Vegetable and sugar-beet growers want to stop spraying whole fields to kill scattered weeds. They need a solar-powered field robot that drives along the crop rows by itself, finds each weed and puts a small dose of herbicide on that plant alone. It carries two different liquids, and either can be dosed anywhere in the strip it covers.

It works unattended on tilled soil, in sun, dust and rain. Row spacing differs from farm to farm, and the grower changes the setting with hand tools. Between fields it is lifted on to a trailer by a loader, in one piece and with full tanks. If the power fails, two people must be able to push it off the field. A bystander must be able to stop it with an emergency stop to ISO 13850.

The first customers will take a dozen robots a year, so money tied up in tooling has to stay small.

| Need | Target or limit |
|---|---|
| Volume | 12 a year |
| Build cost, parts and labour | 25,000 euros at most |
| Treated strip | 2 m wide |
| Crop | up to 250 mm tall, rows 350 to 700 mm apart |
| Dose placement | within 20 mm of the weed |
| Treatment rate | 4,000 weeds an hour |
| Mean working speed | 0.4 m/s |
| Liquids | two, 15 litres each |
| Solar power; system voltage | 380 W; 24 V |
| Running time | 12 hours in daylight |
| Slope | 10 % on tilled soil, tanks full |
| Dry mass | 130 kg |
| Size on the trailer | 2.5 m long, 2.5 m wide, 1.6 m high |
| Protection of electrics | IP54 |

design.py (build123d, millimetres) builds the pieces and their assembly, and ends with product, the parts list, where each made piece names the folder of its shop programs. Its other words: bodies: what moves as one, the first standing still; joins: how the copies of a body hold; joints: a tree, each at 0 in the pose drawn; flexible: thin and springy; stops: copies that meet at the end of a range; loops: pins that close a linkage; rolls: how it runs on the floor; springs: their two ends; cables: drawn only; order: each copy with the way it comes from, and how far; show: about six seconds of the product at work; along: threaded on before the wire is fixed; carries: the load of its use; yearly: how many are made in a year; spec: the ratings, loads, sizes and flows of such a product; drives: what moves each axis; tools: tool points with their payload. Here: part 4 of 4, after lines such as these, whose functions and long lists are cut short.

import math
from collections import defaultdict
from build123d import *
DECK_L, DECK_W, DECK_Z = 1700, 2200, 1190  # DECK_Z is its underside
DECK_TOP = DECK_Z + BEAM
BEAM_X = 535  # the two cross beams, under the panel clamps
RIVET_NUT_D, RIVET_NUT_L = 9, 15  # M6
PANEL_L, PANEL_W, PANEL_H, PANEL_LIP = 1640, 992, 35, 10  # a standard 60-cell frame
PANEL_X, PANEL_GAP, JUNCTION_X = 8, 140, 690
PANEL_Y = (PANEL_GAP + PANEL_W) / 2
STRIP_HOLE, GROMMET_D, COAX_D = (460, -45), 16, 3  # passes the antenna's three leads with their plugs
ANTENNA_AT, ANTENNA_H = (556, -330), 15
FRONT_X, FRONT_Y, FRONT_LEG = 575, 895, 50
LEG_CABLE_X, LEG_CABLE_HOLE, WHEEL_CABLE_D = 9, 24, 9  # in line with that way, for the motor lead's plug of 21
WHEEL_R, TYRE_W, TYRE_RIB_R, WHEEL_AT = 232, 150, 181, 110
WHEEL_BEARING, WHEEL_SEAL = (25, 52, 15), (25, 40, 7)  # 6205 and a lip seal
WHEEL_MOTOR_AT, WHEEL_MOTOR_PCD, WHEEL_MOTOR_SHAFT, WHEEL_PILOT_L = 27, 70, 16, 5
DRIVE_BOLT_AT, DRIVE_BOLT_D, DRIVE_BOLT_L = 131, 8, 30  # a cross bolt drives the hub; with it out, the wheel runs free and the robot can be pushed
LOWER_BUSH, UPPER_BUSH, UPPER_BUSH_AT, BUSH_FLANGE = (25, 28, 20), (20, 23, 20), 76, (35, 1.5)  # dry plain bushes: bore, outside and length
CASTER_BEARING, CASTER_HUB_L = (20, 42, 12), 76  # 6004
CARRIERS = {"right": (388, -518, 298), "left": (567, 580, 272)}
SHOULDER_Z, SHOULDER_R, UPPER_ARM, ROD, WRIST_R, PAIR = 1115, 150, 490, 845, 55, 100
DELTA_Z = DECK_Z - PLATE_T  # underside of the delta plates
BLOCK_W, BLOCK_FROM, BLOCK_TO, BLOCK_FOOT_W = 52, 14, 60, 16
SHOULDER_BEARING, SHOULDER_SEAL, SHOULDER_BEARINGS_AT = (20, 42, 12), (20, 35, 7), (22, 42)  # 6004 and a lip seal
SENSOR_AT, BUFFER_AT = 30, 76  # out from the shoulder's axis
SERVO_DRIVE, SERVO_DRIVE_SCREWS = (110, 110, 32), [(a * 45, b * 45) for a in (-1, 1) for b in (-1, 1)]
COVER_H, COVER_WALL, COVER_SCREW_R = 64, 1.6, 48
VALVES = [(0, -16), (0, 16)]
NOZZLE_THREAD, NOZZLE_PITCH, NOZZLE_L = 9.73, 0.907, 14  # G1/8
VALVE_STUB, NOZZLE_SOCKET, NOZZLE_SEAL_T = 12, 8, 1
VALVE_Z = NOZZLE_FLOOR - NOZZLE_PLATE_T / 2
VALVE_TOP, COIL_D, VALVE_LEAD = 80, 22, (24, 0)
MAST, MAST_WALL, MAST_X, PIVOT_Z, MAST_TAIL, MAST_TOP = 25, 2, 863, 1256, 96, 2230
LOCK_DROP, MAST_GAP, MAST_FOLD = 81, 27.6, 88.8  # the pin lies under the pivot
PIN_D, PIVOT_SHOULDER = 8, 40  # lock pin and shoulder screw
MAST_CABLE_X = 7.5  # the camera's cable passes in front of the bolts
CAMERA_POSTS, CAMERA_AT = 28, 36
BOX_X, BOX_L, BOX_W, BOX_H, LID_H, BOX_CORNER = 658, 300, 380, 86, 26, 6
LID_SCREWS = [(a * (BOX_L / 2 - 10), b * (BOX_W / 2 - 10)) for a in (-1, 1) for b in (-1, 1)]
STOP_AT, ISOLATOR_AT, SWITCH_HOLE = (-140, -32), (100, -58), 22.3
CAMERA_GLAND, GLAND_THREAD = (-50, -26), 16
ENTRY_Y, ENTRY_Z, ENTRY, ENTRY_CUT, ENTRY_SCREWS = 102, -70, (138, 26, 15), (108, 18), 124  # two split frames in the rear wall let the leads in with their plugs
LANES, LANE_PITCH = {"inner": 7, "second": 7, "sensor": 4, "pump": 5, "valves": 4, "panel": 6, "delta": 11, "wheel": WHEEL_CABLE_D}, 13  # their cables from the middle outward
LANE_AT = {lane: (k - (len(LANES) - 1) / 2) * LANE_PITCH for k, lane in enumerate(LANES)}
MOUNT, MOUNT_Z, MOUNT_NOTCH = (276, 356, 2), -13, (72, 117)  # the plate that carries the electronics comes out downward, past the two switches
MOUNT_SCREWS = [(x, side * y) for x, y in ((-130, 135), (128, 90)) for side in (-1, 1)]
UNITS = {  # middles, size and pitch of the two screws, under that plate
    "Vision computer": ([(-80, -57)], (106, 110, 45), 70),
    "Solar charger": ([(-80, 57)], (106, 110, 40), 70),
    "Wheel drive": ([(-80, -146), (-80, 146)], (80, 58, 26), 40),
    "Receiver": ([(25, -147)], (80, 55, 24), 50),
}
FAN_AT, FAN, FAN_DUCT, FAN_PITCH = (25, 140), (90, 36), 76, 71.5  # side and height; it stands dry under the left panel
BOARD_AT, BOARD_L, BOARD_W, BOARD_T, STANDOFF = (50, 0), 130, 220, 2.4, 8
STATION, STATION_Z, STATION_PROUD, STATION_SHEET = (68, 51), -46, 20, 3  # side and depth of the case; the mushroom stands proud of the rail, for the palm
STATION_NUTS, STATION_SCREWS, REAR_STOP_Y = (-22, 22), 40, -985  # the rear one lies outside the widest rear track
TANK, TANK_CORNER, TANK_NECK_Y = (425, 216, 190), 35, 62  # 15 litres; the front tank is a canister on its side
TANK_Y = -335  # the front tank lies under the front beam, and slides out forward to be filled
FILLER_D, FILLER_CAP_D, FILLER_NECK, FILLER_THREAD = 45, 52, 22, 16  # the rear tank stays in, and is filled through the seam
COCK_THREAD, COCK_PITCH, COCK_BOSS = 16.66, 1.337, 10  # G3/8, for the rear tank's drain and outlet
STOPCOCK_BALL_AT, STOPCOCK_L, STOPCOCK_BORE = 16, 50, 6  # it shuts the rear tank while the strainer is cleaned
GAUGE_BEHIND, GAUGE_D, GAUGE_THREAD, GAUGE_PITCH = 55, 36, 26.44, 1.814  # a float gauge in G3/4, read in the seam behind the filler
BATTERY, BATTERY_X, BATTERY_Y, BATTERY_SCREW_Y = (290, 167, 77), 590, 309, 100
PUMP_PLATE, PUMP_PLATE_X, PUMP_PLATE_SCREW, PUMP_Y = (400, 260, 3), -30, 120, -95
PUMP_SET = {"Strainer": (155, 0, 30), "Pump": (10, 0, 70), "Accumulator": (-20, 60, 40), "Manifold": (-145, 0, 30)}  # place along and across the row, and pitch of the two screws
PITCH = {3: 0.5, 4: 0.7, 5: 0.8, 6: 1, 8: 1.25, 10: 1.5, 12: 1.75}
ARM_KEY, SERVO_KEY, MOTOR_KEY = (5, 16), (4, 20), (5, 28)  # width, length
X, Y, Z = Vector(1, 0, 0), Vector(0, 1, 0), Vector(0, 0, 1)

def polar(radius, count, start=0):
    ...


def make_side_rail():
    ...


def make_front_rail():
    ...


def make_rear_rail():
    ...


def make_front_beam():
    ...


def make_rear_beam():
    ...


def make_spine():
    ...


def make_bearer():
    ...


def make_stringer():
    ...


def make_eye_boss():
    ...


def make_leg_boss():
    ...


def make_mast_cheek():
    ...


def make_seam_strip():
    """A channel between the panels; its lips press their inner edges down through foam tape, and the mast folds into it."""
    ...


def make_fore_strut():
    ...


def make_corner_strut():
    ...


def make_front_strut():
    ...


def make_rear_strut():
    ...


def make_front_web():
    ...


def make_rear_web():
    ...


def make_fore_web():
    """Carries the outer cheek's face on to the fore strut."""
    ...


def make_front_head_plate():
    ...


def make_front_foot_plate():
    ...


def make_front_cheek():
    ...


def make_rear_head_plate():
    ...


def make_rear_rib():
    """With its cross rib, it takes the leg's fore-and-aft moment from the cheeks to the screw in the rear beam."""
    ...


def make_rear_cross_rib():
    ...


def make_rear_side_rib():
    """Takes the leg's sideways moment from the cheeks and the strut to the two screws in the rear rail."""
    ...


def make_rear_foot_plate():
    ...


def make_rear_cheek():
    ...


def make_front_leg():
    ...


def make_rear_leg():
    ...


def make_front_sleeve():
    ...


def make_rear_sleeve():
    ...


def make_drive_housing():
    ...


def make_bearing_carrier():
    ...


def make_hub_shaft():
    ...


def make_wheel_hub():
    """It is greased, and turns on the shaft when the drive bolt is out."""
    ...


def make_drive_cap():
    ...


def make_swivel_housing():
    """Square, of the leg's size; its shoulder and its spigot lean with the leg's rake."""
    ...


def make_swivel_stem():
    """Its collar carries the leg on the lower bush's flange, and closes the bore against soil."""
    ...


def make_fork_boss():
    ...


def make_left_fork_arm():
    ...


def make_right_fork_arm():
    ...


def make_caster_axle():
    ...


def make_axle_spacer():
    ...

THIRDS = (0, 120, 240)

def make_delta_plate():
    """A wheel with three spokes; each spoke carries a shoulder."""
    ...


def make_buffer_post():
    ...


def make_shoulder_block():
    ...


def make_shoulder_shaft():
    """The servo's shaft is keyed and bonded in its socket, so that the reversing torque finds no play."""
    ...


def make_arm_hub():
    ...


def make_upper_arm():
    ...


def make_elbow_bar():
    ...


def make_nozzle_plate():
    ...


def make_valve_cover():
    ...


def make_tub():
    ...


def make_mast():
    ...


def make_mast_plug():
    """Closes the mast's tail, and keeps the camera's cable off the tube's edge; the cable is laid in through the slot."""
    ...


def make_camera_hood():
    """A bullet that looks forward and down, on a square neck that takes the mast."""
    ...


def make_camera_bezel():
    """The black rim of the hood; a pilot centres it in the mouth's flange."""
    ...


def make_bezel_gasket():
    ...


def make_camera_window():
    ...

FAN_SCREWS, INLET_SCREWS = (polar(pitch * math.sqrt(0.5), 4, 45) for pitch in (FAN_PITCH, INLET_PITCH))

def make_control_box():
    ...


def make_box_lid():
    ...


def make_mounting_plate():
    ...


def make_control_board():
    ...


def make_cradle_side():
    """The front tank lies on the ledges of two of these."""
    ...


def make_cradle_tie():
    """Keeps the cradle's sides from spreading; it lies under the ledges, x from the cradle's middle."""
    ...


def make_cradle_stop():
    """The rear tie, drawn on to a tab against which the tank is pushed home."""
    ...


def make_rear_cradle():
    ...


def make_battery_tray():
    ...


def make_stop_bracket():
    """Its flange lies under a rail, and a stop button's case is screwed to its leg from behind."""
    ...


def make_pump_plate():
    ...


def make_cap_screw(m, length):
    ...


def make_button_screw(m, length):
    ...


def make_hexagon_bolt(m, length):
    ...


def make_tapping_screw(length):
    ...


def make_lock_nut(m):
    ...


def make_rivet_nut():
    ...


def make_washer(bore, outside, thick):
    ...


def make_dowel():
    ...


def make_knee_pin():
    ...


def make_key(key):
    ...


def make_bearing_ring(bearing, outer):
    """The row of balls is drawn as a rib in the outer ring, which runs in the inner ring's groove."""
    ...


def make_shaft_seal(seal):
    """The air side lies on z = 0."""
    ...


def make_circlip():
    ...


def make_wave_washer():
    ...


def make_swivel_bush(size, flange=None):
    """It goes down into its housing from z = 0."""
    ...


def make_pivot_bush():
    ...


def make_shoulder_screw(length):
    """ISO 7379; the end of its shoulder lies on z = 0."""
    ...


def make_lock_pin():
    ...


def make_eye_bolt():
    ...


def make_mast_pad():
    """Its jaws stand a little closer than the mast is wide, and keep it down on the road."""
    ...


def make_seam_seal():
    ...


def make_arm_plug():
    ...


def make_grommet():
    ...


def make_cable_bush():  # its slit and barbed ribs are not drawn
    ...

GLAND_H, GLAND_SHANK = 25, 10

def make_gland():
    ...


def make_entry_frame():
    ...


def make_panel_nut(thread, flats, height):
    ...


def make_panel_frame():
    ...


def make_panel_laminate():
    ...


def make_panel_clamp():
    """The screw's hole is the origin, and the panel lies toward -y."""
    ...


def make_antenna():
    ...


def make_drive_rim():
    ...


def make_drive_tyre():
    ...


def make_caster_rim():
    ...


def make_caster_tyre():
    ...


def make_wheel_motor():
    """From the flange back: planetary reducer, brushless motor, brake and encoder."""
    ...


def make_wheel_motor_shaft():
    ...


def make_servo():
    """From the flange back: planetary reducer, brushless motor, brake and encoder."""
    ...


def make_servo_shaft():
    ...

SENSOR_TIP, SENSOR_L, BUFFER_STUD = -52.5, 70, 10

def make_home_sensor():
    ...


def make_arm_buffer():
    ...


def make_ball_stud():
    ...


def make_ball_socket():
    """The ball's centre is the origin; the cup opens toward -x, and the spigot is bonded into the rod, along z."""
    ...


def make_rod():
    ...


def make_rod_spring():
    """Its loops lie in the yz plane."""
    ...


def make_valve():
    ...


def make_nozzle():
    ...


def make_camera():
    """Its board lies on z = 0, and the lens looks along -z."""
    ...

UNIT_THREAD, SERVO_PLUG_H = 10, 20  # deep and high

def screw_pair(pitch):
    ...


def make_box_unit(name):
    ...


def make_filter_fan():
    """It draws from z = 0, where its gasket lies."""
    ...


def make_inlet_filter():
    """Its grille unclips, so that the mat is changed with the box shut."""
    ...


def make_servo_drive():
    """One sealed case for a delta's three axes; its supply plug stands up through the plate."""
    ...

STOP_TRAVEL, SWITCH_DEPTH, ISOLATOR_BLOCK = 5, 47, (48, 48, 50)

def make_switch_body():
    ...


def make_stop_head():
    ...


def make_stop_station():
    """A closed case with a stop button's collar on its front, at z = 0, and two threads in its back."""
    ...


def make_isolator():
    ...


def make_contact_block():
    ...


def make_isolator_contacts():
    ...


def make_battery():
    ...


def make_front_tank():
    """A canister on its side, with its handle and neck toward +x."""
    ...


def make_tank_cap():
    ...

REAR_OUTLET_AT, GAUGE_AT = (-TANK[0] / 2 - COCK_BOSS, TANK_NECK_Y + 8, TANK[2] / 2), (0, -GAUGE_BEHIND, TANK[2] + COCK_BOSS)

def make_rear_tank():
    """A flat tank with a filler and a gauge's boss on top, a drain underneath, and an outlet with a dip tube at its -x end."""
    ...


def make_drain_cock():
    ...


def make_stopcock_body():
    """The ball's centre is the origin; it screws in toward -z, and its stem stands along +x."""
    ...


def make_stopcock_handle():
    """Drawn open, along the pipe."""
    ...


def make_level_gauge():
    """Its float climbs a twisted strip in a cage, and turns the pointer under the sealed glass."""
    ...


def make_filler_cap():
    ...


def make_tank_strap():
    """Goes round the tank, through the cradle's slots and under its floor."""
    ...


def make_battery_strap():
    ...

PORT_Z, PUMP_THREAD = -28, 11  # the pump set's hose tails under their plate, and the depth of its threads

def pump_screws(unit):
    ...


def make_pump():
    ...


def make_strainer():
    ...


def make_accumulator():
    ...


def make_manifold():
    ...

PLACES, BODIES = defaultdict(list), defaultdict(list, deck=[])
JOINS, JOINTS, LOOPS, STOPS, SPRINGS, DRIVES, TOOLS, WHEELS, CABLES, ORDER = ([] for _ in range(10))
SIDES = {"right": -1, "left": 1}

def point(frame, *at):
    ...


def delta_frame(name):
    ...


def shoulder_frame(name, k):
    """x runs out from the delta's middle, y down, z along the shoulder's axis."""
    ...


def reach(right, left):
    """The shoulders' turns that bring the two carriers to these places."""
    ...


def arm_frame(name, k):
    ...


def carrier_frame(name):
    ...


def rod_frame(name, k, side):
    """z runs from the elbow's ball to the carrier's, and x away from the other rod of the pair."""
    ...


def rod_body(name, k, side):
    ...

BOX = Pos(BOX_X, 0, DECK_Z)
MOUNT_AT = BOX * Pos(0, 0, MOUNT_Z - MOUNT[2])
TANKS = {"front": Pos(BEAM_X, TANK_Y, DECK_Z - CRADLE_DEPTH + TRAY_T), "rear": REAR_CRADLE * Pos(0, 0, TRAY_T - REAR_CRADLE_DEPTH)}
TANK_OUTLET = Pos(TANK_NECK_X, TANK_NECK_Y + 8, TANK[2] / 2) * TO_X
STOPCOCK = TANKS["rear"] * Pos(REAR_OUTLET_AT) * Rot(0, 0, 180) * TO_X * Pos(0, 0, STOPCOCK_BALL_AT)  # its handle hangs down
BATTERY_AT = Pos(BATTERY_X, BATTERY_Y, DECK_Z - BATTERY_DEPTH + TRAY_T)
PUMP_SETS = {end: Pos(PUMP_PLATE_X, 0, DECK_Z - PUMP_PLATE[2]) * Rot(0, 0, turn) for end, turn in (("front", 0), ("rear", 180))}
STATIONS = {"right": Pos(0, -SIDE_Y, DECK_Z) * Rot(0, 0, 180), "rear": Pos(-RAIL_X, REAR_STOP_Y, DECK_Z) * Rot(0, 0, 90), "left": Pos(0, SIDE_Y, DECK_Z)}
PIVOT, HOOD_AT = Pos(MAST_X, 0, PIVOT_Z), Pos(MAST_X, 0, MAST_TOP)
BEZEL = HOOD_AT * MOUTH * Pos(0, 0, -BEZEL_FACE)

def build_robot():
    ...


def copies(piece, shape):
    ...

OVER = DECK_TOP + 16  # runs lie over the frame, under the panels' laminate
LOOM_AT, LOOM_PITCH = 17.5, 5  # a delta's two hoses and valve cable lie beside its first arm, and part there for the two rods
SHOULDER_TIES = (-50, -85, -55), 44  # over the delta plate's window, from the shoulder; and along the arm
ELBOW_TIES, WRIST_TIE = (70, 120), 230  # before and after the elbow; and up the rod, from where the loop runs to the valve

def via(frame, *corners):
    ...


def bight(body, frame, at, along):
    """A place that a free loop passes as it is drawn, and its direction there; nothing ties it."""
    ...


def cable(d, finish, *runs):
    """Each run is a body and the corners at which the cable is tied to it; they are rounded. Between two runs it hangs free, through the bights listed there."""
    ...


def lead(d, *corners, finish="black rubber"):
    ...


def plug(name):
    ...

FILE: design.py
def terminal(unit, along=0, k=0):
    spots, size, _ = UNITS[unit]
    return point(MOUNT_AT, spots[k][0] + along, spots[k][1], -size[2])


def drop(at, depth):
    """From a terminal in the control box down to the level at which its cable crosses."""
    return [at, Vector(at.X, at.Y, DECK_Z - depth)]


def entry(side, lane, top=OVER):
    """From inside the box, out through its rear wall, and up past the panel's frame."""
    y, behind = side * (ENTRY_Y + LANE_AT[lane]), -BOX_L / 2 - 60
    return via(BOX, (20 - BOX_L / 2, y, ENTRY_Z), (behind, y, ENTRY_Z), (behind, y + side * 65, top - DECK_Z))


def wire_box():
    charger, computer = "Solar charger", "Vision computer"
    isolator = BOX * Pos(ISOLATOR_AT[0] - ISOLATOR_BLOCK[0] / 2, BOX_W / 2 - 38, ISOLATOR_AT[1])  # the face that has its four terminals
    stop = BOX * Pos(BOX_L / 2 - SWITCH_DEPTH, *STOP_AT)
    plus, minus = (plug("battery") + Vector(off, 0, -4) for off in (5.5, -5.5))
    turn = BOX_W / 2 - 25
    ways = {"inner": via(isolator, (-95, -70, -14), (-50, 13, -12), (0, 13, -12)), "second": [*via(BOX, (-45, turn, -72)), (minus.X, turn, minus.Z), minus]}
    for (lane, inside), off in zip(ways.items(), (-57, -43)):
        battery = point(BATTERY_AT, BATTERY[0] / 2 + 7, off, BATTERY[2] / 2 + 10)
        lead(7, battery, (battery.X, battery.Y, OVER + 6), *entry(1, lane, OVER + 6)[::-1], *inside, finish="red plastic" if lane == "inner" else "black plastic")
    lead(7, point(isolator, 0, 13, 12), (plus.X, turn, plus.Z), plus, finish="red plastic")
    lead(6, *drop(terminal(charger, 34), 88), *via(isolator, (-40, -12, -12), (0, -12, -12)))  # the isolator's second pole parts the charger
    lead(6, *via(isolator, (0, -12, 12), (-36, -12, 12), (-36, -64, -2)), *drop(plug("charger"), 60)[::-1])
    lead(5, *drop(terminal(computer, 38), 80), *drop(plug("computer"), 80)[::-1])
    lead(4, *via(stop, (0, 0, 0), (-23, 0, 0), (-23, 0, -30)), *drop(plug("stop button"), 62)[::-1])
    lead(3, *drop(point(BOX, *FAN_AT, 0), 48), *drop(plug("fan"), 48)[::-1])
    lead(4, *drop(terminal(computer, 20), 76), *drop(terminal("Receiver", -24), 76)[::-1])
    for k, (name, side) in enumerate(SIDES.items()):
        lead(7, *drop(plug(f"{name} wheel"), 68), *drop(terminal("Wheel drive", 28, k), 68)[::-1])
        junction = [(JUNCTION_X - 30, side * y, OVER) for y in (PANEL_Y - 200, PANEL_Y - 50)]
        lead(6, *drop(terminal(charger, 10 - 20 * k), 86), *entry(side, "panel"), *junction)
    puck, glass = Vector(ANTENNA_AT[0], ANTENNA_AT[1] + 23), DECK_TOP + PANEL_H + 6
    radios = [(terminal(computer, -20), "inner", 1.7), (terminal(computer, -34), "inner", -1.7), (terminal("Receiver", 24), "second", -2)]  # LTE, Wi-Fi and GNSS
    for k, ((radio, lane, off), (dx, dy)) in enumerate(zip(radios, polar(0.6 * COAX_D, 3, 90))):
        inside, x, y, at = entry(-1, lane)[0] + off * Y, STRIP_HOLE[0] + dx, STRIP_HOLE[1] + dy, puck.X + (1 - k) * 4
        seam = [(x, inside.Y, inside.Z), (x, y, DECK_Z), (x, y, glass), (at, puck.Y + 30, glass), (at, puck.Y, glass)]
        lead(COAX_D, *drop(radio, 72), inside, *seam)


def wire_stops():
    """A four-core cable runs from the front button to the right, rear and left ones in turn, above all other leads."""
    high, stop = OVER + 9, BOX * Pos(BOX_L / 2 - SWITCH_DEPTH, *STOP_AT)

    def tail(name, k):
        y, z = -75 - 5 * k, STATION_Z - 6 * k
        return via(STATIONS[name], (STATION[0] / 2, -20, z), (50, -20, z), (50, y, z), (50, y, high - DECK_Z))

    inside, behind, up = (at + 1.5 * Y for at in entry(-1, "second", high))  # it shares the insert of the receiver's coax
    right, rear, left = tail("right", -1)[::-1], tail("rear", -1), tail("left", -1)[::-1]
    lead(4, *via(stop, (0, -12, 0), (-23, -12, 0), (-23, -12, -68)), inside + Vector(30, 0, -30), inside, behind, up, (up.X, right[0].Y, high), *right)
    lead(4, *tail("right", 1), *tail("rear", 1)[::-1])
    under_spine = [(-290, -120, high), (-290, -120, DECK_Z - 6), (-290, 120, DECK_Z - 6), (-290, 120, high)]
    lead(4, *rear, (rear[-1].X, -120, high), *under_spine, (-130, 120, high), (-130, left[0].Y, high), *left)


def wire_wheel(name, side, k):
    """The motor's own lead: out of the housing, up inside the leg and over the beam, behind which it hangs in a loop for the track setting."""
    behind, x, low, over = BEAM_X - 45, FRONT_X + LEG_CABLE_X, WHEEL_R + 35, DECK_TOP + 6
    out, beam = entry(side, "wheel", over), Pos(behind, side * FRONT_Y, DECK_Z)
    deck = [*drop(terminal("Wheel drive", 5, k), 79), *out, (behind, out[-1].Y + side * 150, over), (behind, side * (FRONT_Y - 170), over)]
    loop = [bight("deck", beam, (0, side * 55, -32), side * Y), bight("deck", beam, (0, side * 120, 20), Z), bight("deck", beam, (45, side * 105, 66), (1, -side * 0.5, 0))]
    leg = [(x, side * FRONT_Y, DECK_Z + 15), (x, side * FRONT_Y, WHEEL_R + 200), (FRONT_X, side * (FRONT_Y + 13.5), WHEEL_R + 120),
           (FRONT_X, side * (FRONT_Y + 13.5), low), (FRONT_X, side * (FRONT_Y + WHEEL_MOTOR_AT - 73), low)]
    cable(WHEEL_CABLE_D, "black rubber", ("deck", deck), *loop, (f"{name} front leg", leg))


def wire_camera():
    ahead, (y, z) = MAST_CABLE_X, CAMERA_GLAND
    loop = [(BOX_L / 2 + 42, y, z), (BOX_L / 2 + 42, y, -105), (MAST_X + ahead - BOX_X, 0, -105), (MAST_X + ahead - BOX_X, 0, -85)]  # slack for the fold
    deck = [*drop(terminal("Vision computer", 0), 94), *via(BOX, (BOX_L / 2 - 26, y, -94), (BOX_L / 2 - 26, y, z), *loop)]
    up = via(PIVOT, (ahead - 1.5, 0, -MAST_TAIL - 8), (ahead - 1.5, 0, 4 - MAST_TAIL), (ahead, 0, -LOCK_DROP))
    mast = [*up, *via(HOOD_AT, (ahead, 0, 66)), *via(BEZEL, (0, 0, 100), (0, 0, CAMERA_AT + 13.6))]
    cable(4, "black rubber", ("deck", deck), ("mast", mast))


def down_the_arm(name, lane, d, finish, feed, end):
    """A hose (lane -1 or 1) or the valve cable (0) from the deck to the carrier; feed leads to above the shoulder."""
    side, off = 1 if lane < 0 else -1, lane * LOOM_PITCH
    arm, rod, carrier = f"{name} arm 1", rod_body(name, 0, side), f"{name} carrier"
    shoulder, swung, low = shoulder_frame(name, 0), arm_frame(name, 0), carrier_frame(name)
    (x, y, z), first = SHOULDER_TIES
    tie = point(shoulder, x - off, y, z)
    deck = [*feed, (tie.X, tie.Y + math.copysign(40, -tie.Y), feed[-1].Z), (tie.X, tie.Y, feed[-1].Z), tie]
    shoulder_loop = [bight("deck", shoulder, (x - 15 - off, off - 30, z), (0.2, 1, 0.1)), bight(arm, swung, (0, off, -26), (1, 0, 0.35))]
    over_the_top = [(200, off, -LOOM_AT), (250, -LOOM_AT, -LOOM_AT), (310, -LOOM_AT, LOOM_AT), (360, off, LOOM_AT)] if side > 0 else []
    along_arm = via(swung, (first, off, -LOOM_AT), *over_the_top, (UPPER_ARM - ELBOW_TIES[0], off, side * LOOM_AT))
    beside = 6 if lane else 12  # from the rod's axis, toward the other rod
    elbow_loop = bight(arm, swung, (UPPER_ARM, -26, side * (PAIR / 2 - 8 - beside)), (1, 0.2, 0))
    along_rod = via(rod_frame(name, 0, side), (-beside, 0, ELBOW_TIES[1]), (-beside, 0, ROD - WRIST_TIE))
    x, y, top = *end[:2], 96 if lane else 86
    wrist_loop = [bight(carrier, low, (90 + x / 4, y + side * 18, top - 36), -X), bight(carrier, low, (x + 22, y + side * 4, top + 22), -X)]
    cable(d, finish, ("deck", deck), *shoulder_loop, (arm, along_arm), elbow_loop, (rod, along_rod), *wrist_loop, (carrier, via(low, (x, y, top), end)))


def wire_delta(name, side):
    base, low = delta_frame(name), DELTA_Z - SERVO_DRIVE[2]
    lead(LANES["delta"], *drop(plug(f"{name} delta"), -ENTRY_Z), *entry(side, "delta"), *via(base, (0, 0, OVER), (0, 0, DELTA_Z + SERVO_PLUG_H)))
    for k, turn in enumerate(THIRDS):
        spoke, sensor = base * Rot(0, 0, turn), SHOULDER_R + SENSOR_AT
        servo = point(spoke.inverse() * shoulder_frame(name, k), -33, 0, BLOCK_TO + 72)
        lead(8, *via(spoke, (30, 20, low), (30, 20, servo.Z), (60, servo.Y, servo.Z), tuple(servo)))
        lead(3, *via(spoke, (sensor, 0, DELTA_Z + SENSOR_TIP + SENSOR_L), (sensor, 0, DECK_Z + 30), (75, 80, DECK_Z + 30), (75, 80, low - 14), (42, 0, low - 14), (42, 0, low)))
    down_the_arm(name, 0, 4, "black rubber", [*drop(plug(f"{name} valves"), 90), *entry(side, "valves")], (*VALVE_LEAD, COVER_H - 20))
    fork = Vector(*VALVE_LEAD, COVER_H - 20)  # under the cover it parts into two wires for each coil
    for spot in map(Vector, VALVES):
        coil = spot + (Vector(VALVE_LEAD) - spot).normalized() * COIL_D / 2
        for down, colour in ((12, "red plastic"), (20, "black plastic")):
            cable(1.5, colour, (f"{name} carrier", via(carrier_frame(name), tuple(fork), tuple(fork - down * Z), (coil.X, coil.Y, fork.Z - down))))


def plumb(end, side, near, far, finish):
    """One product's way: tank, coupling or stopcock, strainer, pump, accumulator and regulator, then a hose to one valve on each carrier."""
    frame = PUMP_SETS[end] * Pos(0, PUMP_Y, PORT_Z)
    strainer, pump, vessel, manifold = (x for x, *_ in PUMP_SET.values())
    aside, under = PUMP_SET["Accumulator"][1], DECK_Z - 9
    if end == "front":
        tank = via(TANKS[end] * TANK_OUTLET, (0, 0, 34), (0, 0, 70))
        between = [(tank[1].X, TANK_Y + 95, under), (290, TANK_Y + 95, under)]
    else:
        tank = via(STOPCOCK, (0, 0, STOPCOCK_L - STOPCOCK_BALL_AT), (0, 0, STOPCOCK_L + 15))
        between = [(40 - BEAM_X, tank[1].Y, tank[1].Z), (40 - BEAM_X, tank[1].Y - 90, under + 3), (40 - BEAM_X, -PUMP_Y, under + 3)]
    lead(8, *tank, *between, *via(frame, (strainer + 120, 0, 0), (strainer + 22, 0, 0)), finish="clear")
    lead(8, *via(frame, (strainer - 22, 0, 0), (pump + 65, 0, 0)), finish="clear")
    lead(8, *via(frame, (pump + 48, 25, 0), (pump + 48, aside, 0), (vessel + 32, aside, 0)), finish="clear")
    lead(8, *via(frame, (vessel - 32, aside, 0), (manifold + 55, aside, 0), (manifold + 55, 0, 0), (manifold + 22, 0, 0)), finish="clear")
    over = OVER - frame.position.Z
    lead(5, *drop(plug(f"{end} pump"), 76), *entry(side, "pump"), *via(frame, (pump - 80, -75, over), (pump - 80, -75, 0), (pump - 80, -12, 0), (pump - 57, -12, 0)))
    lead(4, *drop(plug(f"{end} sensor"), 84), *entry(side, "sensor"), *via(frame, (manifold, -75, over), (manifold, -75, 0), (manifold, -15, 0)))
    outlet, high = manifold - 22, DECK_Z + 40 - frame.position.Z
    feeds = {near: via(frame, (outlet, -7, 12), (outlet - 45, -7, 12), (outlet - 45, -85, 12), (outlet - 45, -135, high)),
             far: via(frame, (outlet, 7, 12), (outlet - 60, 7, 12), (outlet - 60, 265, 12), (-50, 295, 12), (-50, 345, high + 6))}
    for name, feed in feeds.items():
        left_rod = (end == "front") == (name == "right")  # on both deltas the front tank's hose takes the rod that lies to the left
        down_the_arm(name, -1 if left_rod else 1, 4, finish, feed, (*VALVES[left_rod], VALVE_Z + VALVE_TOP))


def lay_cables():
    wire_box()
    wire_stops()
    wire_camera()
    for k, (name, side) in enumerate(SIDES.items()):
        wire_wheel(name, side, k)
        wire_delta(name, side)
    plumb("front", -1, "right", "left", "green plastic")
    plumb("rear", 1, "left", "right", "white plastic")


build_robot()
lay_cables()

if __name__ == "__main__":
    assembly = Compound(children=[
        *copies("Side rail", make_side_rail()),  # Side rail
        *copies("Front rail", make_front_rail()),  # Front rail
        *copies("Rear rail", make_rear_rail()),  # Rear rail
        *copies("Front beam", make_front_beam()),  # Front beam
        *copies("Rear beam", make_rear_beam()),  # Rear beam
        *copies("Spine", make_spine()),  # Spine
        *copies("Bearer", make_bearer()),  # Bearer
        *copies("Stringer", make_stringer()),  # Stringer
        *copies("Eye boss", make_eye_boss()),  # Eye boss
        *copies("Leg boss", make_leg_boss()),  # Leg boss
        *copies("Mast cheek", make_mast_cheek()),  # Mast cheek
        *copies("Front head plate", make_front_head_plate()),  # Front head plate
        *copies("Front foot plate", make_front_foot_plate()),  # Front foot plate
        *copies("Front cheek", make_front_cheek()),  # Front cheek
        *copies("Front web", make_front_web()),  # Front web
        *copies("Fore web", make_fore_web()),  # Fore web
        *copies("Fore strut", make_fore_strut()),  # Fore strut
        *copies("Corner strut", make_corner_strut()),  # Corner strut
        *copies("Front strut", make_front_strut()),  # Front strut
        *copies("Front leg", make_front_leg()),  # Front leg
        *copies("Rear head plate", make_rear_head_plate()),  # Rear head plate
        *copies("Rear foot plate", make_rear_foot_plate()),  # Rear foot plate
        *copies("Rear cheek", make_rear_cheek()),  # Rear cheek
        *copies("Rear web", make_rear_web()),  # Rear web
        *copies("Rear rib", make_rear_rib()),  # Rear rib
        *copies("Rear cross rib", make_rear_cross_rib()),  # Rear cross rib
        *copies("Rear side rib", make_rear_side_rib()),  # Rear side rib
        *copies("Rear strut", make_rear_strut()),  # Rear strut
        *copies("Rear leg", make_rear_leg()),  # Rear leg
        *copies("Drive housing", make_drive_housing()),  # Drive housing
        *copies("Swivel housing", make_swivel_housing()),  # Swivel housing
        *copies("Mast", make_mast()),  # Mast
        *copies("Bearing carrier", make_bearing_carrier()),  # Bearing carrier
        *copies("Front sleeve", make_front_sleeve()),  # Front sleeve
        *copies("Rear sleeve", make_rear_sleeve()),  # Rear sleeve
        *copies("Axle spacer", make_axle_spacer()),  # Axle spacer
        *copies("Delta plate", make_delta_plate()),  # Delta plate
        *copies("Shoulder block", make_shoulder_block()),  # Shoulder block
        *copies("Buffer post", make_buffer_post()),  # Buffer post
        *copies("Arm hub", make_arm_hub()),  # Arm hub
        *copies("Upper arm", make_upper_arm()),  # Upper arm
        *copies("Elbow bar", make_elbow_bar()),  # Elbow bar
        *copies("Nozzle plate", make_nozzle_plate()),  # Nozzle plate
        *copies("Hub shaft", make_hub_shaft()),  # Hub shaft
        *copies("Swivel stem", make_swivel_stem()),  # Swivel stem
        *copies("Wheel hub", make_wheel_hub()),  # Wheel hub
        *copies("Caster axle", make_caster_axle()),  # Caster axle
        *copies("Shoulder shaft", make_shoulder_shaft()),  # Shoulder shaft
        *copies("Fork boss", make_fork_boss()),  # Fork boss
        *copies("Left fork arm", make_left_fork_arm()),  # Left fork arm
        *copies("Right fork arm", make_right_fork_arm()),  # Right fork arm
        *copies("Drive cap", make_drive_cap()),  # Drive cap
        *copies("Valve cover", make_valve_cover()),  # Valve cover
        *copies("Camera hood", make_camera_hood()),  # Camera hood
        *copies("Camera bezel", make_camera_bezel()),  # Camera bezel
        *copies("Mast plug", make_mast_plug()),  # Mast plug
        *copies("Camera window", make_camera_window()),  # Camera window
        *copies("Bezel gasket", make_bezel_gasket()),  # Bezel gasket
        *copies("Tub", make_tub()),  # Tub
        *copies("Seam strip", make_seam_strip()),  # Seam strip
        *copies("Cradle side", make_cradle_side()),  # Cradle side
        *copies("Cradle tie", make_cradle_tie()),  # Cradle tie
        *copies("Cradle stop", make_cradle_stop()),  # Cradle stop
        *copies("Rear cradle", make_rear_cradle()),  # Rear cradle
        *copies("Battery tray", make_battery_tray()),  # Battery tray
        *copies("Pump plate", make_pump_plate()),  # Pump plate
        *copies("Stop bracket", make_stop_bracket()),  # Stop bracket
        *copies("Mounting plate", make_mounting_plate()),  # Mounting plate
        *copies("Control board", make_control_board()),  # Control board
        *copies("Panel frame", make_panel_frame()),  # Panel frame
        *copies("Panel laminate", make_panel_laminate()),  # Panel laminate
        *copies("Panel clamp", make_panel_clamp()),  # Panel clamp
        *copies("Seam seal", make_seam_seal()),  # Seam seal
        *copies("Antenna", make_antenna()),  # Antenna
        *copies("Drive rim", make_drive_rim()),  # Drive rim
        *copies("Drive tyre", make_drive_tyre()),  # Drive tyre
        *copies("Caster rim", make_caster_rim()),  # Caster rim
        *copies("Caster tyre", make_caster_tyre()),  # Caster tyre
        *copies("Wheel motor", make_wheel_motor()),  # Wheel motor
        *copies("Wheel motor shaft", make_wheel_motor_shaft()),  # Wheel motor shaft
        *copies("Servo", make_servo()),  # Servo
        *copies("Servo shaft", make_servo_shaft()),  # Servo shaft
        *copies("Servo drive", make_servo_drive()),  # Servo drive
        *copies("Home sensor", make_home_sensor()),  # Home sensor
        *copies("Arm buffer", make_arm_buffer()),  # Arm buffer
        *copies("Ball socket", make_ball_socket()),  # Ball socket
        *copies("Ball stud", make_ball_stud()),  # Ball stud
        *copies("Rod", make_rod()),  # Rod
        *copies("Rod spring", make_rod_spring()),  # Rod spring
        *copies("Arm plug", make_arm_plug()),  # Arm plug
        *copies("Valve", make_valve()),  # Valve
        *copies("Nozzle", make_nozzle()),  # Nozzle
        *copies("Nozzle seal", make_washer(4, 9, NOZZLE_SEAL_T)),  # Nozzle seal
        *copies("Front tank", make_front_tank()),  # Front tank
        *copies("Rear tank", make_rear_tank()),  # Rear tank
        *copies("Filler cap", make_filler_cap()),  # Filler cap
        *copies("Drain cock", make_drain_cock()),  # Drain cock
        *copies("Stopcock body", make_stopcock_body()),  # Stopcock body
        *copies("Stopcock handle", make_stopcock_handle()),  # Stopcock handle
        *copies("Level gauge", make_level_gauge()),  # Level gauge
        *copies("Tank cap", make_tank_cap()),  # Tank cap
        *copies("Tank strap", make_tank_strap()),  # Tank strap
        *copies("Battery strap", make_battery_strap()),  # Battery strap
        *copies("Battery", make_battery()),  # Battery
        *copies("Pump", make_pump()),  # Pump
        *copies("Strainer", make_strainer()),  # Strainer
        *copies("Accumulator", make_accumulator()),  # Accumulator
        *copies("Manifold", make_manifold()),  # Manifold
        *copies("Camera", make_camera()),  # Camera
        *copies("Control box", make_control_box()),  # Control box
        *copies("Box lid", make_box_lid()),  # Box lid
        *copies("Filter fan", make_filter_fan()),  # Filter fan
        *copies("Inlet filter", make_inlet_filter()),  # Inlet filter
        *copies("Entry frame", make_entry_frame()),  # Entry frame
        *copies("Vision computer", make_box_unit("Vision computer")),  # Vision computer
        *copies("Solar charger", make_box_unit("Solar charger")),  # Solar charger
        *copies("Wheel drive", make_box_unit("Wheel drive")),  # Wheel drive
        *copies("Receiver", make_box_unit("Receiver")),  # Receiver
        *copies("Stop button body", make_switch_body()),  # Stop button body
        *copies("Stop button head", make_stop_head()),  # Stop button head
        *copies("Stop button nut", make_panel_nut(22, 27, 6)),  # Stop button nut
        *copies("Stop button contacts", make_contact_block()),  # Stop button contacts
        *copies("Stop station", make_stop_station()),  # Stop station
        *copies("Stop station head", make_stop_head()),  # Stop station head
        *copies("Isolator", make_isolator()),  # Isolator
        *copies("Isolator nut", make_panel_nut(22, 27, 6)),  # Isolator nut
        *copies("Isolator contacts", make_isolator_contacts()),  # Isolator contacts
        *copies("Gland", make_gland()),  # Gland
        *copies("Grommet", make_grommet()),  # Grommet
        *copies("Cable bush", make_cable_bush()),  # Cable bush
        *copies("Sensor nut", make_panel_nut(8, 13, 4)),  # Sensor nut
        *copies("Gland nut", make_panel_nut(GLAND_THREAD, 22, 6)),  # Gland nut
        *copies("Bearing 6205 inner ring", make_bearing_ring(WHEEL_BEARING, outer=False)),  # Bearing 6205 inner ring
        *copies("Bearing 6205 outer ring", make_bearing_ring(WHEEL_BEARING, outer=True)),  # Bearing 6205 outer ring
        *copies("Bearing 6004 inner ring", make_bearing_ring(CASTER_BEARING, outer=False)),  # Bearing 6004 inner ring
        *copies("Bearing 6004 outer ring", make_bearing_ring(CASTER_BEARING, outer=True)),  # Bearing 6004 outer ring
        *copies("Wave washer", make_wave_washer()),  # Wave washer
        *copies("Lower bush", make_swivel_bush(LOWER_BUSH, BUSH_FLANGE)),  # Lower bush
        *copies("Upper bush", make_swivel_bush(UPPER_BUSH)),  # Upper bush
        *copies("Wheel seal", make_shaft_seal(WHEEL_SEAL)),  # Wheel seal
        *copies("Shoulder seal", make_shaft_seal(SHOULDER_SEAL)),  # Shoulder seal
        *copies("Circlip", make_circlip()),  # Circlip
        *copies("Drive bolt", make_shoulder_screw(DRIVE_BOLT_L)),  # Drive bolt
        *copies("Arm key", make_key(ARM_KEY)),  # Arm key
        *copies("Pivot bush", make_pivot_bush()),  # Pivot bush
        *copies("Pivot screw", make_shoulder_screw(PIVOT_SHOULDER)),  # Pivot screw
        *copies("Washer M6", make_washer(6.4, 12, 1.6)),  # Washer M6
        *copies("Lock pin", make_lock_pin()),  # Lock pin
        *copies("Mast pad", make_mast_pad()),  # Mast pad
        *copies("Eye bolt", make_eye_bolt()),  # Eye bolt
        *copies("Rivet nut M6", make_rivet_nut()),  # Rivet nut M6
        *copies("Knee pin", make_knee_pin()),  # Knee pin
        *copies("Washer M8", make_washer(8.4, 16, 1.6)),  # Washer M8
        *copies("Washer 10x30", make_washer(10.5, 30, 2.5)),  # Washer 10x30
        *copies("Washer 5x20", make_washer(5.3, 20, 1.2)),  # Washer 5x20
        *copies("Dowel", make_dowel()),  # Dowel
        *copies("Sealing washer", make_washer(6.4, 16, 2)),  # Sealing washer
        *copies("Standoff", make_washer(3, 4.2, STANDOFF)),  # Standoff
        *copies("Screw M3x6", make_cap_screw(3, 6)),  # Screw M3x6
        *copies("Screw M4x14", make_cap_screw(4, 14)),  # Screw M4x14
        *copies("Screw M4x25", make_cap_screw(4, 25)),  # Screw M4x25
        *copies("Screw M4x35", make_cap_screw(4, 35)),  # Screw M4x35
        *copies("Screw M4x40", make_cap_screw(4, 40)),  # Screw M4x40
        *copies("Screw M5x12", make_cap_screw(5, 12)),  # Screw M5x12
        *copies("Screw M5x16", make_cap_screw(5, 16)),  # Screw M5x16
        *copies("Screw M5x20", make_cap_screw(5, 20)),  # Screw M5x20
        *copies("Screw M6x16", make_cap_screw(6, 16)),  # Screw M6x16
        *copies("Screw M6x20", make_cap_screw(6, 20)),  # Screw M6x20
        *copies("Screw M8x16", make_cap_screw(8, 16)),  # Screw M8x16
        *copies("Screw M8x30", make_cap_screw(8, 30)),  # Screw M8x30
        *copies("Button screw M4x10", make_button_screw(4, 10)),  # Button screw M4x10
        *copies("Button screw M4x12", make_button_screw(4, 12)),  # Button screw M4x12
        *copies("Button screw M6x10", make_button_screw(6, 10)),  # Button screw M6x10
        *copies("Button screw M8x16", make_button_screw(8, 16)),  # Button screw M8x16
        *copies("Bolt M8x60", make_hexagon_bolt(8, 60)),  # Bolt M8x60
        *copies("Bolt M8x70", make_hexagon_bolt(8, 70)),  # Bolt M8x70
        *copies("Bolt M10x16", make_hexagon_bolt(10, 16)),  # Bolt M10x16
        *copies("Bolt M10x20", make_hexagon_bolt(10, 20)),  # Bolt M10x20
        *copies("Tapping screw 2.9x9.5", make_tapping_screw(9.5)),  # Tapping screw 2.9x9.5
        *copies("Tapping screw 2.9x13", make_tapping_screw(13)),  # Tapping screw 2.9x13
        *copies("Tapping screw 2.9x16", make_tapping_screw(16)),  # Tapping screw 2.9x16
        *copies("Lock nut M4", make_lock_nut(4)),  # Lock nut M4
        *copies("Lock nut M6", make_lock_nut(6)),  # Lock nut M6
        *copies("Lock nut M8", make_lock_nut(8)),  # Lock nut M8
    ])


# ---------------------------------------------------------------- The product

ALUMINIUM, SHEET, STAINLESS = "aluminium 6061-T6", "aluminium 5052-H32", "stainless steel 303"
BLACK, GREY, GREEN, ANODISED, BLACK_ANODISED = "#17181b paint", "#c4c8c4 plastic", "#4fc22e paint", "aluminium", "black anodised aluminium"
PANEL = "framed solar panel 36 V 190 W, 1640 x 992 x 35, with junction box"
DRIVE_WHEEL = "pneumatic wheel 18 x 6.00-10, chevron tread, steel rim, 4 holes on 115"
CASTER_WHEEL = "pneumatic wheel 4.00-8, 380 x 100, grey tread, spoked plastic rim"
WHEEL_MOTOR = "brushless gear motor 24 V 120 W, output 40 N m at 19 rpm and 80 N m peak (motor 3000 rpm, 0.38 N m; planetary reducer 160 to 1), with spring brake, Hall sensors and encoder, IP65, 2.5 m lead with a round plug 21 across"
SERVO = "brushless servo gear motor 24 V 70 W, output 6 N m at 83 rpm and 15 N m peak (motor 3000 rpm, 0.22 N m; low-backlash planetary reducer 36 to 1), with spring brake and encoder, IP65"
SEALED_BEARING = "ball bearing 6004-2RS, 20 x 42 x 12, greased for life"
BALL_JOINT = "wide-angle ball joint for delta arms, stainless ball 10 on stud M5, polymer socket for tube 8 x 6"
CANISTER = "canister 15 litres, HDPE, with suction cap: dip tube, air inlet valve and dry-break coupling"
FLAT_TANK = "flat tank 15 litres, HDPE, with filler neck DIN 45, gauge boss G3/4, drain boss G3/8, and outlet G3/8 with dip tube"
STOPCOCK_VALVE = "mini ball valve G3/8 to hose tail 8 mm, T handle, PP with FKM seals, 10 bar"
STOP_BUTTON = "latching emergency stop switch for a 22 mm hole, red mushroom 40 mm, 2 NC 6 A"
STOP_STATION = "latching emergency stop switch in a yellow case 68 x 68 x 51, red mushroom 40 mm, 2 NC 6 A, two M4 threads in its back, glands for two 4 mm cables, IP65"
ISOLATOR = "rotary isolator switch 22 mm, 2 poles, 63 A DC"


def made(material, finish, *names):
    return {name: {"folder": name.lower().replace(" ", "_"), "material": material, "finish": finish} for name in names}


def bought(what, material, finish, grams, threads=()):
    return {"bought": what, "material": material, "finish": finish, "grams": grams, **({"threads": threads} if threads else {})}


def thread(male, d, start, end, pitch=None, at=(0, 0)):
    return {"male": male, "d": d, "pitch": pitch or PITCH[d], "from": [*at, start], "to": [*at, end]}

def blind(spots, m, depth=UNIT_THREAD):
    return [thread(False, m, 0, -depth, at=spot) for spot in spots]


product = {
    "name": "Solar weeding robot with two delta arms",
    "yearly": 12,
    "pieces": {
        **made(ALUMINIUM, BLACK, "Side rail", "Front rail", "Rear rail", "Front beam", "Rear beam", "Spine", "Bearer", "Stringer", "Eye boss", "Leg boss", "Mast cheek", "Front head plate",
               "Front foot plate", "Front cheek", "Front web", "Fore web", "Fore strut", "Corner strut", "Front strut", "Front leg", "Rear head plate", "Rear foot plate", "Rear cheek", "Rear web",
               "Rear rib", "Rear cross rib", "Rear side rib", "Rear strut", "Rear leg", "Drive housing", "Swivel housing", "Mast"),
        **made(ALUMINIUM, BLACK_ANODISED, "Bearing carrier"),
        **made(ALUMINIUM, ANODISED, "Front sleeve", "Rear sleeve", "Axle spacer", "Delta plate", "Shoulder block", "Buffer post", "Arm hub", "Upper arm", "Elbow bar", "Nozzle plate"),
        **made("alloy steel 42CrMo4", "zinc steel", "Hub shaft", "Swivel stem"),
        **made("steel C45", "#b8a568 zinc steel", "Wheel hub"),
        **made(STAINLESS, "stainless steel", "Caster axle", "Shoulder shaft"),
        **made("structural steel S355", BLACK, "Fork boss", "Left fork arm", "Right fork arm"),
        **made("PA12", GREEN, "Drive cap", "Valve cover", "Camera hood"),
        **made("PA12", "black plastic", "Camera bezel", "Mast plug"),
        **made("acrylic", "clear", "Camera window"),
        **made("ASA", "black plastic", "Tub"),
        **made(SHEET, BLACK, "Seam strip", "Rear cradle", "Battery tray", "Pump plate", "Stop bracket"),
        **made(SHEET, ANODISED, "Cradle side", "Cradle tie", "Cradle stop", "Mounting plate"),
        **made("foam", "black foam", "Bezel gasket"),
        **made("FR4", "green", "Control board"),
        "Panel frame": bought(PANEL, "aluminium", "#15171a paint", 2400),
        "Panel laminate": bought(PANEL, "glass", "#3b6290 paint", 11600),
        "Panel clamp": bought("solar module end clamp 35 mm", "aluminium", "aluminium", 15),
        "Seam seal": bought("self-adhesive EPDM foam tape 9 x 3, cut to length", "foam", "black foam", 6),
        "Antenna": bought("GNSS, LTE and Wi-Fi puck antenna, adhesive, IP67, three coax leads with SMA plugs", "ABS", "black plastic", 60),
        "Drive rim": bought(DRIVE_WHEEL, "steel", "#c3cbd2 paint", 2700),
        "Drive tyre": bought(DRIVE_WHEEL, "rubber", "#35363a rubber", 4000),
        "Caster rim": bought(CASTER_WHEEL, "PP", "#d9dadc plastic", 550),
        "Caster tyre": bought(CASTER_WHEEL, "rubber", "#aaa59c rubber", 1200),
        "Wheel motor": bought(WHEEL_MOTOR, "steel", "black paint", 2250),
        "Wheel motor shaft": bought(WHEEL_MOTOR, "steel", "steel", 88),
        "Servo": bought(SERVO, "steel", "black paint", 820),
        "Servo shaft": bought(SERVO, "steel", "steel", 45),
        "Servo drive": bought("three-axis brushless servo drive 24 V, 5 A rated and 15 A peak an axis, CAN, safe torque off, brake outputs and home inputs, sealed plugs, IP67",
                              "aluminium", "#30343a paint", 500, blind(SERVO_DRIVE_SCREWS, 4)),
        "Home sensor": bought("inductive sensor M8 x 1, 24 V, 3 mm on steel and aluminium, IP67", "stainless steel", "stainless steel", 18, [thread(True, 8, SENSOR_TIP, SENSOR_TIP + SENSOR_L, 1)]),
        "Arm buffer": bought("stop buffer 30 x 20, polyurethane 90 Shore A, stud M8", "rubber", "black rubber", 30, [thread(True, 8, -BUFFER_STUD, 0)]),
        "Ball socket": bought(BALL_JOINT, "PA6-GF30", "black plastic", 5),
        "Ball stud": bought(BALL_JOINT, "stainless steel", "stainless steel", 7, [thread(True, 5, -10, 0)]),
        "Rod": bought("carbon-fibre tube 8 x 6, cut to length", "carbon fibre", "black plastic", 27),
        "Rod spring": {**bought("tension spring 1 x 9, two full loops, free length 80, stainless", "stainless steel", "stainless steel", 9), "flexible": True},
        "Arm plug": bought("tube end plug for tube 25 x 25 x 1.5", "LDPE", "grey plastic", 4),
        "Valve": bought("micro solenoid valve 2/2 for liquids, 24 V 2 W, closed at rest, push-in 4 mm to G1/8", "PA6", "white plastic", 30, [thread(True, NOZZLE_THREAD, -VALVE_STUB, 0, NOZZLE_PITCH)]),
        "Nozzle": bought("spot spray nozzle 0.8 mm, G1/8", "stainless steel", "stainless steel", 7, [thread(False, NOZZLE_THREAD, 0, NOZZLE_SOCKET, NOZZLE_PITCH)]),
        "Nozzle seal": bought("flat seal 9 x 4 x 1, FKM", "rubber", "black rubber", 0.1),
        "Front tank": bought(CANISTER, "HDPE", "#2f8fce plastic", 750),
        "Rear tank": bought(FLAT_TANK, "HDPE", "black plastic", 850,
                            [thread(True, FILLER_D, TANK[2] + FILLER_NECK - FILLER_THREAD - 2, TANK[2] + FILLER_NECK, 4), thread(False, COCK_THREAD, -COCK_BOSS, 2, COCK_PITCH),
                             thread(False, GAUGE_THREAD, TANK[2] - 2, GAUGE_AT[2], GAUGE_PITCH, GAUGE_AT[:2]),
                             {**thread(False, COCK_THREAD, 0, 0, COCK_PITCH), "from": [*REAR_OUTLET_AT], "to": [-TANK[0] / 2, *REAR_OUTLET_AT[1:]]}]),
        "Stopcock body": bought(STOPCOCK_VALVE, "PP", "black plastic", 18, [thread(True, COCK_THREAD, 1 - COCK_BOSS - STOPCOCK_BALL_AT, -STOPCOCK_BALL_AT, COCK_PITCH)]),
        "Stopcock handle": bought(STOPCOCK_VALVE, "PP", "black plastic", 4),
        "Level gauge": bought("float level gauge G3/4 with dial 36 and seal, for a tank 190 deep, PP", "PP", "white plastic", 45, [thread(True, GAUGE_THREAD, -COCK_BOSS - 2, 0, GAUGE_PITCH)]),
        "Drain cock": bought("drain cock G3/8 with hose tail, PP", "PP", "black plastic", 20, [thread(True, COCK_THREAD, 0, COCK_BOSS - 1, COCK_PITCH)]),
        "Filler cap": bought("vented screw cap DIN 45, with seal", "HDPE", "black plastic", 20, [thread(False, FILLER_D, -FILLER_THREAD, 0, 4)]),
        "Tank cap": bought(CANISTER, "HDPE", "black plastic", 40),
        "Tank strap": bought("lashing strap 25 mm with cam buckle, polyester webbing", "fabric", "black fabric", 45),
        "Battery strap": bought("hook-and-loop battery strap 25 mm", "fabric", "black fabric", 20),
        "Battery": bought("LiFePO4 battery 25.6 V 20 Ah, 60 A, 100 A peak, charge 20 A, IP65, with 60 A fuse, protection board and thermistor", "ABS", "black plastic", 4600),
        "Pump": bought("diaphragm pump 24 V 30 W, 1.5 l/min, with pressure switch 4 to 5.5 bar and bypass valve", "PA6", "black plastic", 650, blind(pump_screws("Pump"), 4, PUMP_THREAD)),
        "Accumulator": bought("diaphragm accumulator 0.25 litres, 10 bar, charged to 3.6 bar, for 8 mm hose", "PA6", "black plastic", 220, blind(pump_screws("Accumulator"), 4, PUMP_THREAD)),
        "Strainer": bought("line strainer 100 mesh, for 8 mm hose", "PP", "black plastic", 70, blind(pump_screws("Strainer"), 4, PUMP_THREAD)),
        "Manifold": bought("pressure regulator set to 3.5 bar, with two push-in outlets and pressure sensor 24 V, 4 to 20 mA", "PA6", "black plastic", 150, blind(pump_screws("Manifold"), 4, PUMP_THREAD)),
        "Camera": bought("colour board camera 5 MP with lens and compass, USB, 5 V 2 W", "FR4", "black plastic", 45),
        "Control box": bought("polycarbonate enclosure base 380 x 300 x 86, IP66 before its cut-outs, which its maker mills", "PC", GREY, 1100,
                              [thread(False, 4, z, z + UNIT_THREAD, at=spot) for spots, z in ((MOUNT_SCREWS, MOUNT_Z), (LID_SCREWS, -BOX_H)) for spot in spots]),
        "Box lid": bought("polycarbonate enclosure lid 380 x 300 x 26, with foamed-in gasket and cut-out", "PC", GREY, 510),
        "Filter fan": bought("filter fan 80 mm, 24 V 3 W, 64 m3/h free and 25 m3/h through two G4 mats, with gasket and plug, IP55", "PA6", "black plastic", 130, [thread(False, 4, 0, UNIT_THREAD, at=spot) for spot in FAN_SCREWS]),
        "Inlet filter": bought("air inlet filter 120 mm, G4 mat behind a clip-on grille, with gasket, IP55", "PA6", "grey plastic", 55),
        "Entry frame": bought("split cable entry frame with gasket and eight rubber inserts, for a cut-out of 108 x 18, IP66", "PA6", "black plastic", 55),
        "Vision computer": bought("fanless vision computer 24 V 20 W, with LTE, Wi-Fi, CAN and inertial unit", "aluminium", "#30343a paint", 600, blind(screw_pair(UNITS["Vision computer"][2]), 4)),
        "Solar charger": bought("MPPT solar charger 75 V in, 24 V 15 A out", "aluminium", "#2563a8 paint", 500, blind(screw_pair(UNITS["Solar charger"][2]), 4)),
        "Wheel drive": bought("brushless servo drive 24 V, 10 A rated, 20 A peak, CAN, safe torque off, with brake output", "aluminium", "#30343a paint", 150, blind(screw_pair(UNITS["Wheel drive"][2]), 4)),
        "Receiver": bought("RTK satellite receiver, USB, 5 V 1 W", "aluminium", "#30343a paint", 90, blind(screw_pair(UNITS["Receiver"][2]), 4)),
        "Stop button body": bought(STOP_BUTTON, "PA6", "black plastic", 14, [thread(True, 22, -13, -0.5, 1.5)]),
        "Stop button head": bought(STOP_BUTTON, "PA6", "red plastic", 14),
        "Stop button nut": bought(STOP_BUTTON, "PA6", "grey plastic", 4, [thread(False, 22, 0, 6, 1.5)]),
        "Stop button contacts": bought(STOP_BUTTON, "PA6", "grey plastic", 28),
        "Stop station": bought(STOP_STATION, "PC", "#f0c419 plastic", 160, [thread(False, 4, -STATION[1], UNIT_THREAD - STATION[1], at=spot) for spot in screw_pair(STATION_SCREWS)]),
        "Stop station head": bought(STOP_STATION, "PA6", "red plastic", 14),
        "Isolator": bought(ISOLATOR, "PA6", "black plastic", 25, [thread(True, 22, -13, -0.5, 1.5)]),
        "Isolator nut": bought(ISOLATOR, "PA6", "grey plastic", 4, [thread(False, 22, 0, 6, 1.5)]),
        "Isolator contacts": bought(ISOLATOR, "PA6", "grey plastic", 160),
        "Gland": bought("split cable gland M16 x 1.5 for a 4 mm cable with its plug, polyamide, IP67", "PA6", "black plastic", 8, [thread(True, GLAND_THREAD, -GLAND_SHANK, 0, 1.5)]),
        "Grommet": {**bought("split rubber grommet for a 16 mm hole, seals three 3 mm cables, 1.5 mm panel", "rubber", "black rubber", 2), "flexible": True},
        "Cable bush": bought("split sealing plug for a 24 mm hole, cable 9, EPDM", "rubber", "black rubber", 5),
        "Sensor nut": {"bought": "ISO4035 M8x1"},
        "Gland nut": bought("split locknut M16 x 1.5, nylon", "PA6", "black plastic", 2, [thread(False, GLAND_THREAD, 0, 6, 1.5)]),
        "Bearing 6205 inner ring": {"bought": "BEARING 6205"},
        "Bearing 6205 outer ring": {"bought": "BEARING 6205"},
        "Bearing 6004 inner ring": bought(SEALED_BEARING, "steel", "steel", 22),
        "Bearing 6004 outer ring": bought(SEALED_BEARING, "steel", "steel", 47),
        "Wave washer": {**bought("wave spring washer for bearing 6004, 41.6 x 35 x 0.5, 75 N", "spring steel", "bright steel", 1.6), "flexible": True},
        "Lower bush": bought("flanged plain bush 25 x 28 x 21.5, flange 35, plastic", "PA6", "dark grey plastic", 4.7),
        "Upper bush": bought("plain bush 20 x 23 x 20, plastic", "PA6", "dark grey plastic", 3),
        "Wheel seal": bought("rotary shaft seal 25 x 40 x 7, type A, nbr", "rubber", "black rubber", 11.8),
        "Shoulder seal": bought("rotary shaft seal 20 x 35 x 7, type A, nbr", "rubber", "black rubber", 10),
        "Circlip": {**bought("shaft circlip DIN 471 20 x 1.2, groove 19 x 1.3", "spring steel", "blackened spring steel", 1.3), "flexible": True},
        "Drive bolt": bought("shoulder screw 8 x 30, M6, ISO 7379, 12.9", "alloy steel 12.9", "blackened steel", 19, [thread(True, 6, -11, -2.6)]),
        "Arm key": bought("parallel key DIN6885 A 5 x 5 x 16, steel C45", "steel", "steel", 2.9),
        "Pivot bush": bought("flanged plain bush 8 x 10 x 5.5, flange 15, plastic", "PA6", "dark grey plastic", 0.4),
        "Pivot screw": bought("shoulder screw 8 x 40, M6, ISO 7379, 12.9", "alloy steel 12.9", "blackened steel", 23, [thread(True, 6, -11, -2.6)]),
        "Washer M6": {"bought": "ISO7089 M6"},
        "Lock pin": bought("quick-release ball lock pin, 8 mm, grip 40, flat handle, stainless", "stainless steel 304", "stainless steel", 33),
        "Mast pad": bought("rubber clip for 25 mm square tube, 40 long, with a steel sleeve for one M6 screw", "rubber", "black rubber", 55),
        "Eye bolt": bought("eye bolt DIN580 M12, 340 kg, steel C15E, zinc-plated", "steel", "blackened steel", 163, [thread(True, 12, -20.5, 0)]),
        "Rivet nut M6": bought("countersunk blind rivet nut M6, grip to 3 mm, zinc-plated steel", "steel", "zinc steel", 3.5, [thread(False, 6, -RIVET_NUT_L, -6)]),
        "Knee pin": bought("slotted spring pin ISO 8752 6 x 40, heavy duty, stainless", "stainless steel", "stainless steel", 5.3),
        "Washer M8": {"bought": "ISO7089 M8"},
        "Washer 10x30": bought("large or penny washer ISO7093 M10, 30 x 2.5, zinc steel", "steel", "zinc steel", 12),
        "Washer 5x20": bought("large or penny washer M5, 20 x 1.2, zinc steel", "steel", "zinc steel", 2.7),
        "Dowel": {"bought": "ISO2338 5x12"},
        "Sealing washer": bought("sealing washer M6, 16 x 2, stainless with bonded EPDM", "stainless steel", "stainless steel", 1.5),
        "Standoff": {"bought": "STANDOFF M3x8"},
        "Screw M3x6": {"bought": "ISO4762 M3x6"},
        "Screw M4x14": {"bought": "ISO4762 M4x14"},
        "Screw M4x25": {"bought": "ISO4762 M4x25"},
        "Screw M4x35": {"bought": "ISO4762 M4x35"},
        "Screw M4x40": {"bought": "ISO4762 M4x40"},
        "Screw M5x12": {"bought": "ISO4762 M5x12"},
        "Screw M5x16": {"bought": "ISO4762 M5x16"},
        "Screw M5x20": {"bought": "ISO4762 M5x20"},
        "Screw M6x16": {"bought": "ISO4762 M6x16"},
        "Screw M6x20": {"bought": "ISO4762 M6x20"},
        "Screw M8x16": {"bought": "ISO4762 M8x16"},
        "Screw M8x30": {"bought": "ISO4762 M8x30"},
        "Button screw M4x10": {"bought": "ISO7380 M4x10"},
        "Button screw M4x12": {"bought": "ISO7380 M4x12"},
        "Button screw M6x10": {"bought": "ISO7380 M6x10"},
        "Button screw M8x16": {"bought": "ISO7380 M8x16"},
        "Bolt M8x60": {"bought": "ISO4017 M8x60"},
        "Bolt M8x70": {"bought": "ISO4017 M8x70"},
        "Bolt M10x16": {"bought": "ISO4017 M10x16"},
        "Bolt M10x20": {"bought": "ISO4017 M10x20"},
        "Tapping screw 2.9x9.5": {"bought": "TAPPING 2.9x9.5"},
        "Tapping screw 2.9x13": {"bought": "TAPPING 2.9x13"},
        "Tapping screw 2.9x16": {"bought": "TAPPING 2.9x16"},
        "Lock nut M4": {"bought": "ISO10511 M4"},
        "Lock nut M6": {"bought": "ISO7040 M6"},
        "Lock nut M8": {"bought": "ISO7040 M8"},
    },
    "bodies": dict(BODIES),
    "joins": JOINS,
    "joints": JOINTS,
    "loops": LOOPS,
    "stops": STOPS,
    "springs": SPRINGS,
    "drives": DRIVES,
    "tools": TOOLS,
    "rolls": {"along": [1, 0, 0], "wheels": WHEELS},
    # Rails
    #   Solar    two panels in parallel, 36 V 10.6 A, each by its own cable to the charger; the charger gives 24 V 15 A (0.75 C) through the isolator to the board (fuse 20 A)
    #   24 V     battery 25.6 V, 60 A and 100 A peak, with its own 60 A fuse, by two cores of 10 mm2 through the isolator (63 A) to the board; it gives 37 A at rated load, 86 A at most
    #   Drives   behind four stop relays of 30 A: the wheels (a 15 A fuse each), each delta (30 A), and the pumps (7.5 A) with the valves (2 A)
    #   Start    before these close, a fifth relay charges the drives' rails through a PTC of 25 ohms each (3 A in all, gone in 0.2 s); a timer opens it after 0.5 s even if the controller hangs,
    #            so a shorted rail puts 13 J into its PTC and the start is refused; at all other times the drives are dead while the stop relays are open
    #   Logic    24 V (fuse 5 A) for the computer, the fan, the stop circuit and the pressure sensors; from it 3.3 V for the controller and CAN, and 12 V for the pumps' gate driver
    #   USB      the computer feeds camera (0.4 A) and receiver (0.2 A)
    # Consumers
    #   Wheel motors    6 A, 14 A peak; each has a drive in the box (10 A, 20 A peak) on a 23 A plug; phases (1 mm2), brake and encoder in its own 9 mm lead
    #   Servos          3.5 A, 9 A peak; phases (0.75 mm2), brake and encoder in an 8 mm cable to the sealed drive of their delta (5 A, 15 A peak an axis)
    #   Deltas          10.5 A, 27 A peak; an 11 mm cable (2 x 4 mm2, CAN and torque-off) on two 23 A pins a pole; 3 mm cables bring the home sensors to the drive
    #   Pumps, valves   1.3 A (6.5 A starting) and 0.1 A; switched by the board's transistors, by a 5 mm cable to each pump and a 4 mm cable to each carrier
    #   Pressure        a 4 mm cable from each regulator to the board, which stops a pump that runs dry and reports its tank empty
    #   Fan             0.13 A, by a 3 mm lead from the board; a thermistor there starts it at 30 C, and reports a clogged mat at 55 C
    #   Camera, radios  USB cable inside the mast to the computer; the antenna's coax leads go to the computer (LTE, Wi-Fi) and the receiver (GNSS), and the receiver's USB to the computer
    #   Stop buttons    four in series, joined by a 4 mm cable with a core out and a core back for each contact; the cores back are spliced to the board's lead at the front button;
    #                   one contact opens the relays' coils and the precharge, the other the drives' torque-off line: either stops the motors and closes the brakes;
    #                   the controller reads both, and each rail, and doesn't start again on a welded relay
    "cables": CABLES,
    "order": ORDER,
    "carries": [{"on": [f"{end} tank-1"], "newtons": 150} for end in ("Front", "Rear")],
    "show": [
        {"move": {"roll": 400, **reach((0, -600, 300), (200, 450, 300))}, "seconds": 1.2},
        {"move": {"roll": 700, **reach((-130, 0, 200), (70, 1000, 200))}, "seconds": 0.9},
        {"move": {"roll": 1000, **reach((50, -650, 320), (150, 500, 320))}, "seconds": 0.9},
        {"move": {"roll": 1300, **reach((-130, -1000, 200), (70, 0, 200))}, "seconds": 0.9},
        {"move": {"roll": 1600, **reach((-330, -450, 140), (-150, 600, 140))}, "seconds": 0.9},
        {"move": {"roll": 2000, **reach(*CARRIERS.values())}, "seconds": 1.2},
    ],
    "spec": {
        "grams": 130000, "size": [None, DECK_W + 2 * STATION_PROUD, None], "volts": 24, "watts": 380, "run_hours": 12,
        "flows": [
            *({"of": "water", "bar": 3, "bore": 0.8, "in": tuple(point(valve, 0, 0, VALVE_TOP - 1)), "out": tuple(point(nozzle, 0, 0, NOZZLE_L - 1))} for valve, nozzle in zip(PLACES["Valve"], PLACES["Nozzle"])),
            {"of": "water", "bar": 0.1, "bore": 5, "in": tuple(point(STOPCOCK, 0, 0, -STOPCOCK_BALL_AT)), "out": tuple(point(STOPCOCK, 0, 0, STOPCOCK_L - STOPCOCK_BALL_AT - 1)), "open": {"stopcock": 0}, "shut": {"stopcock": 90}},
        ],
    },
}
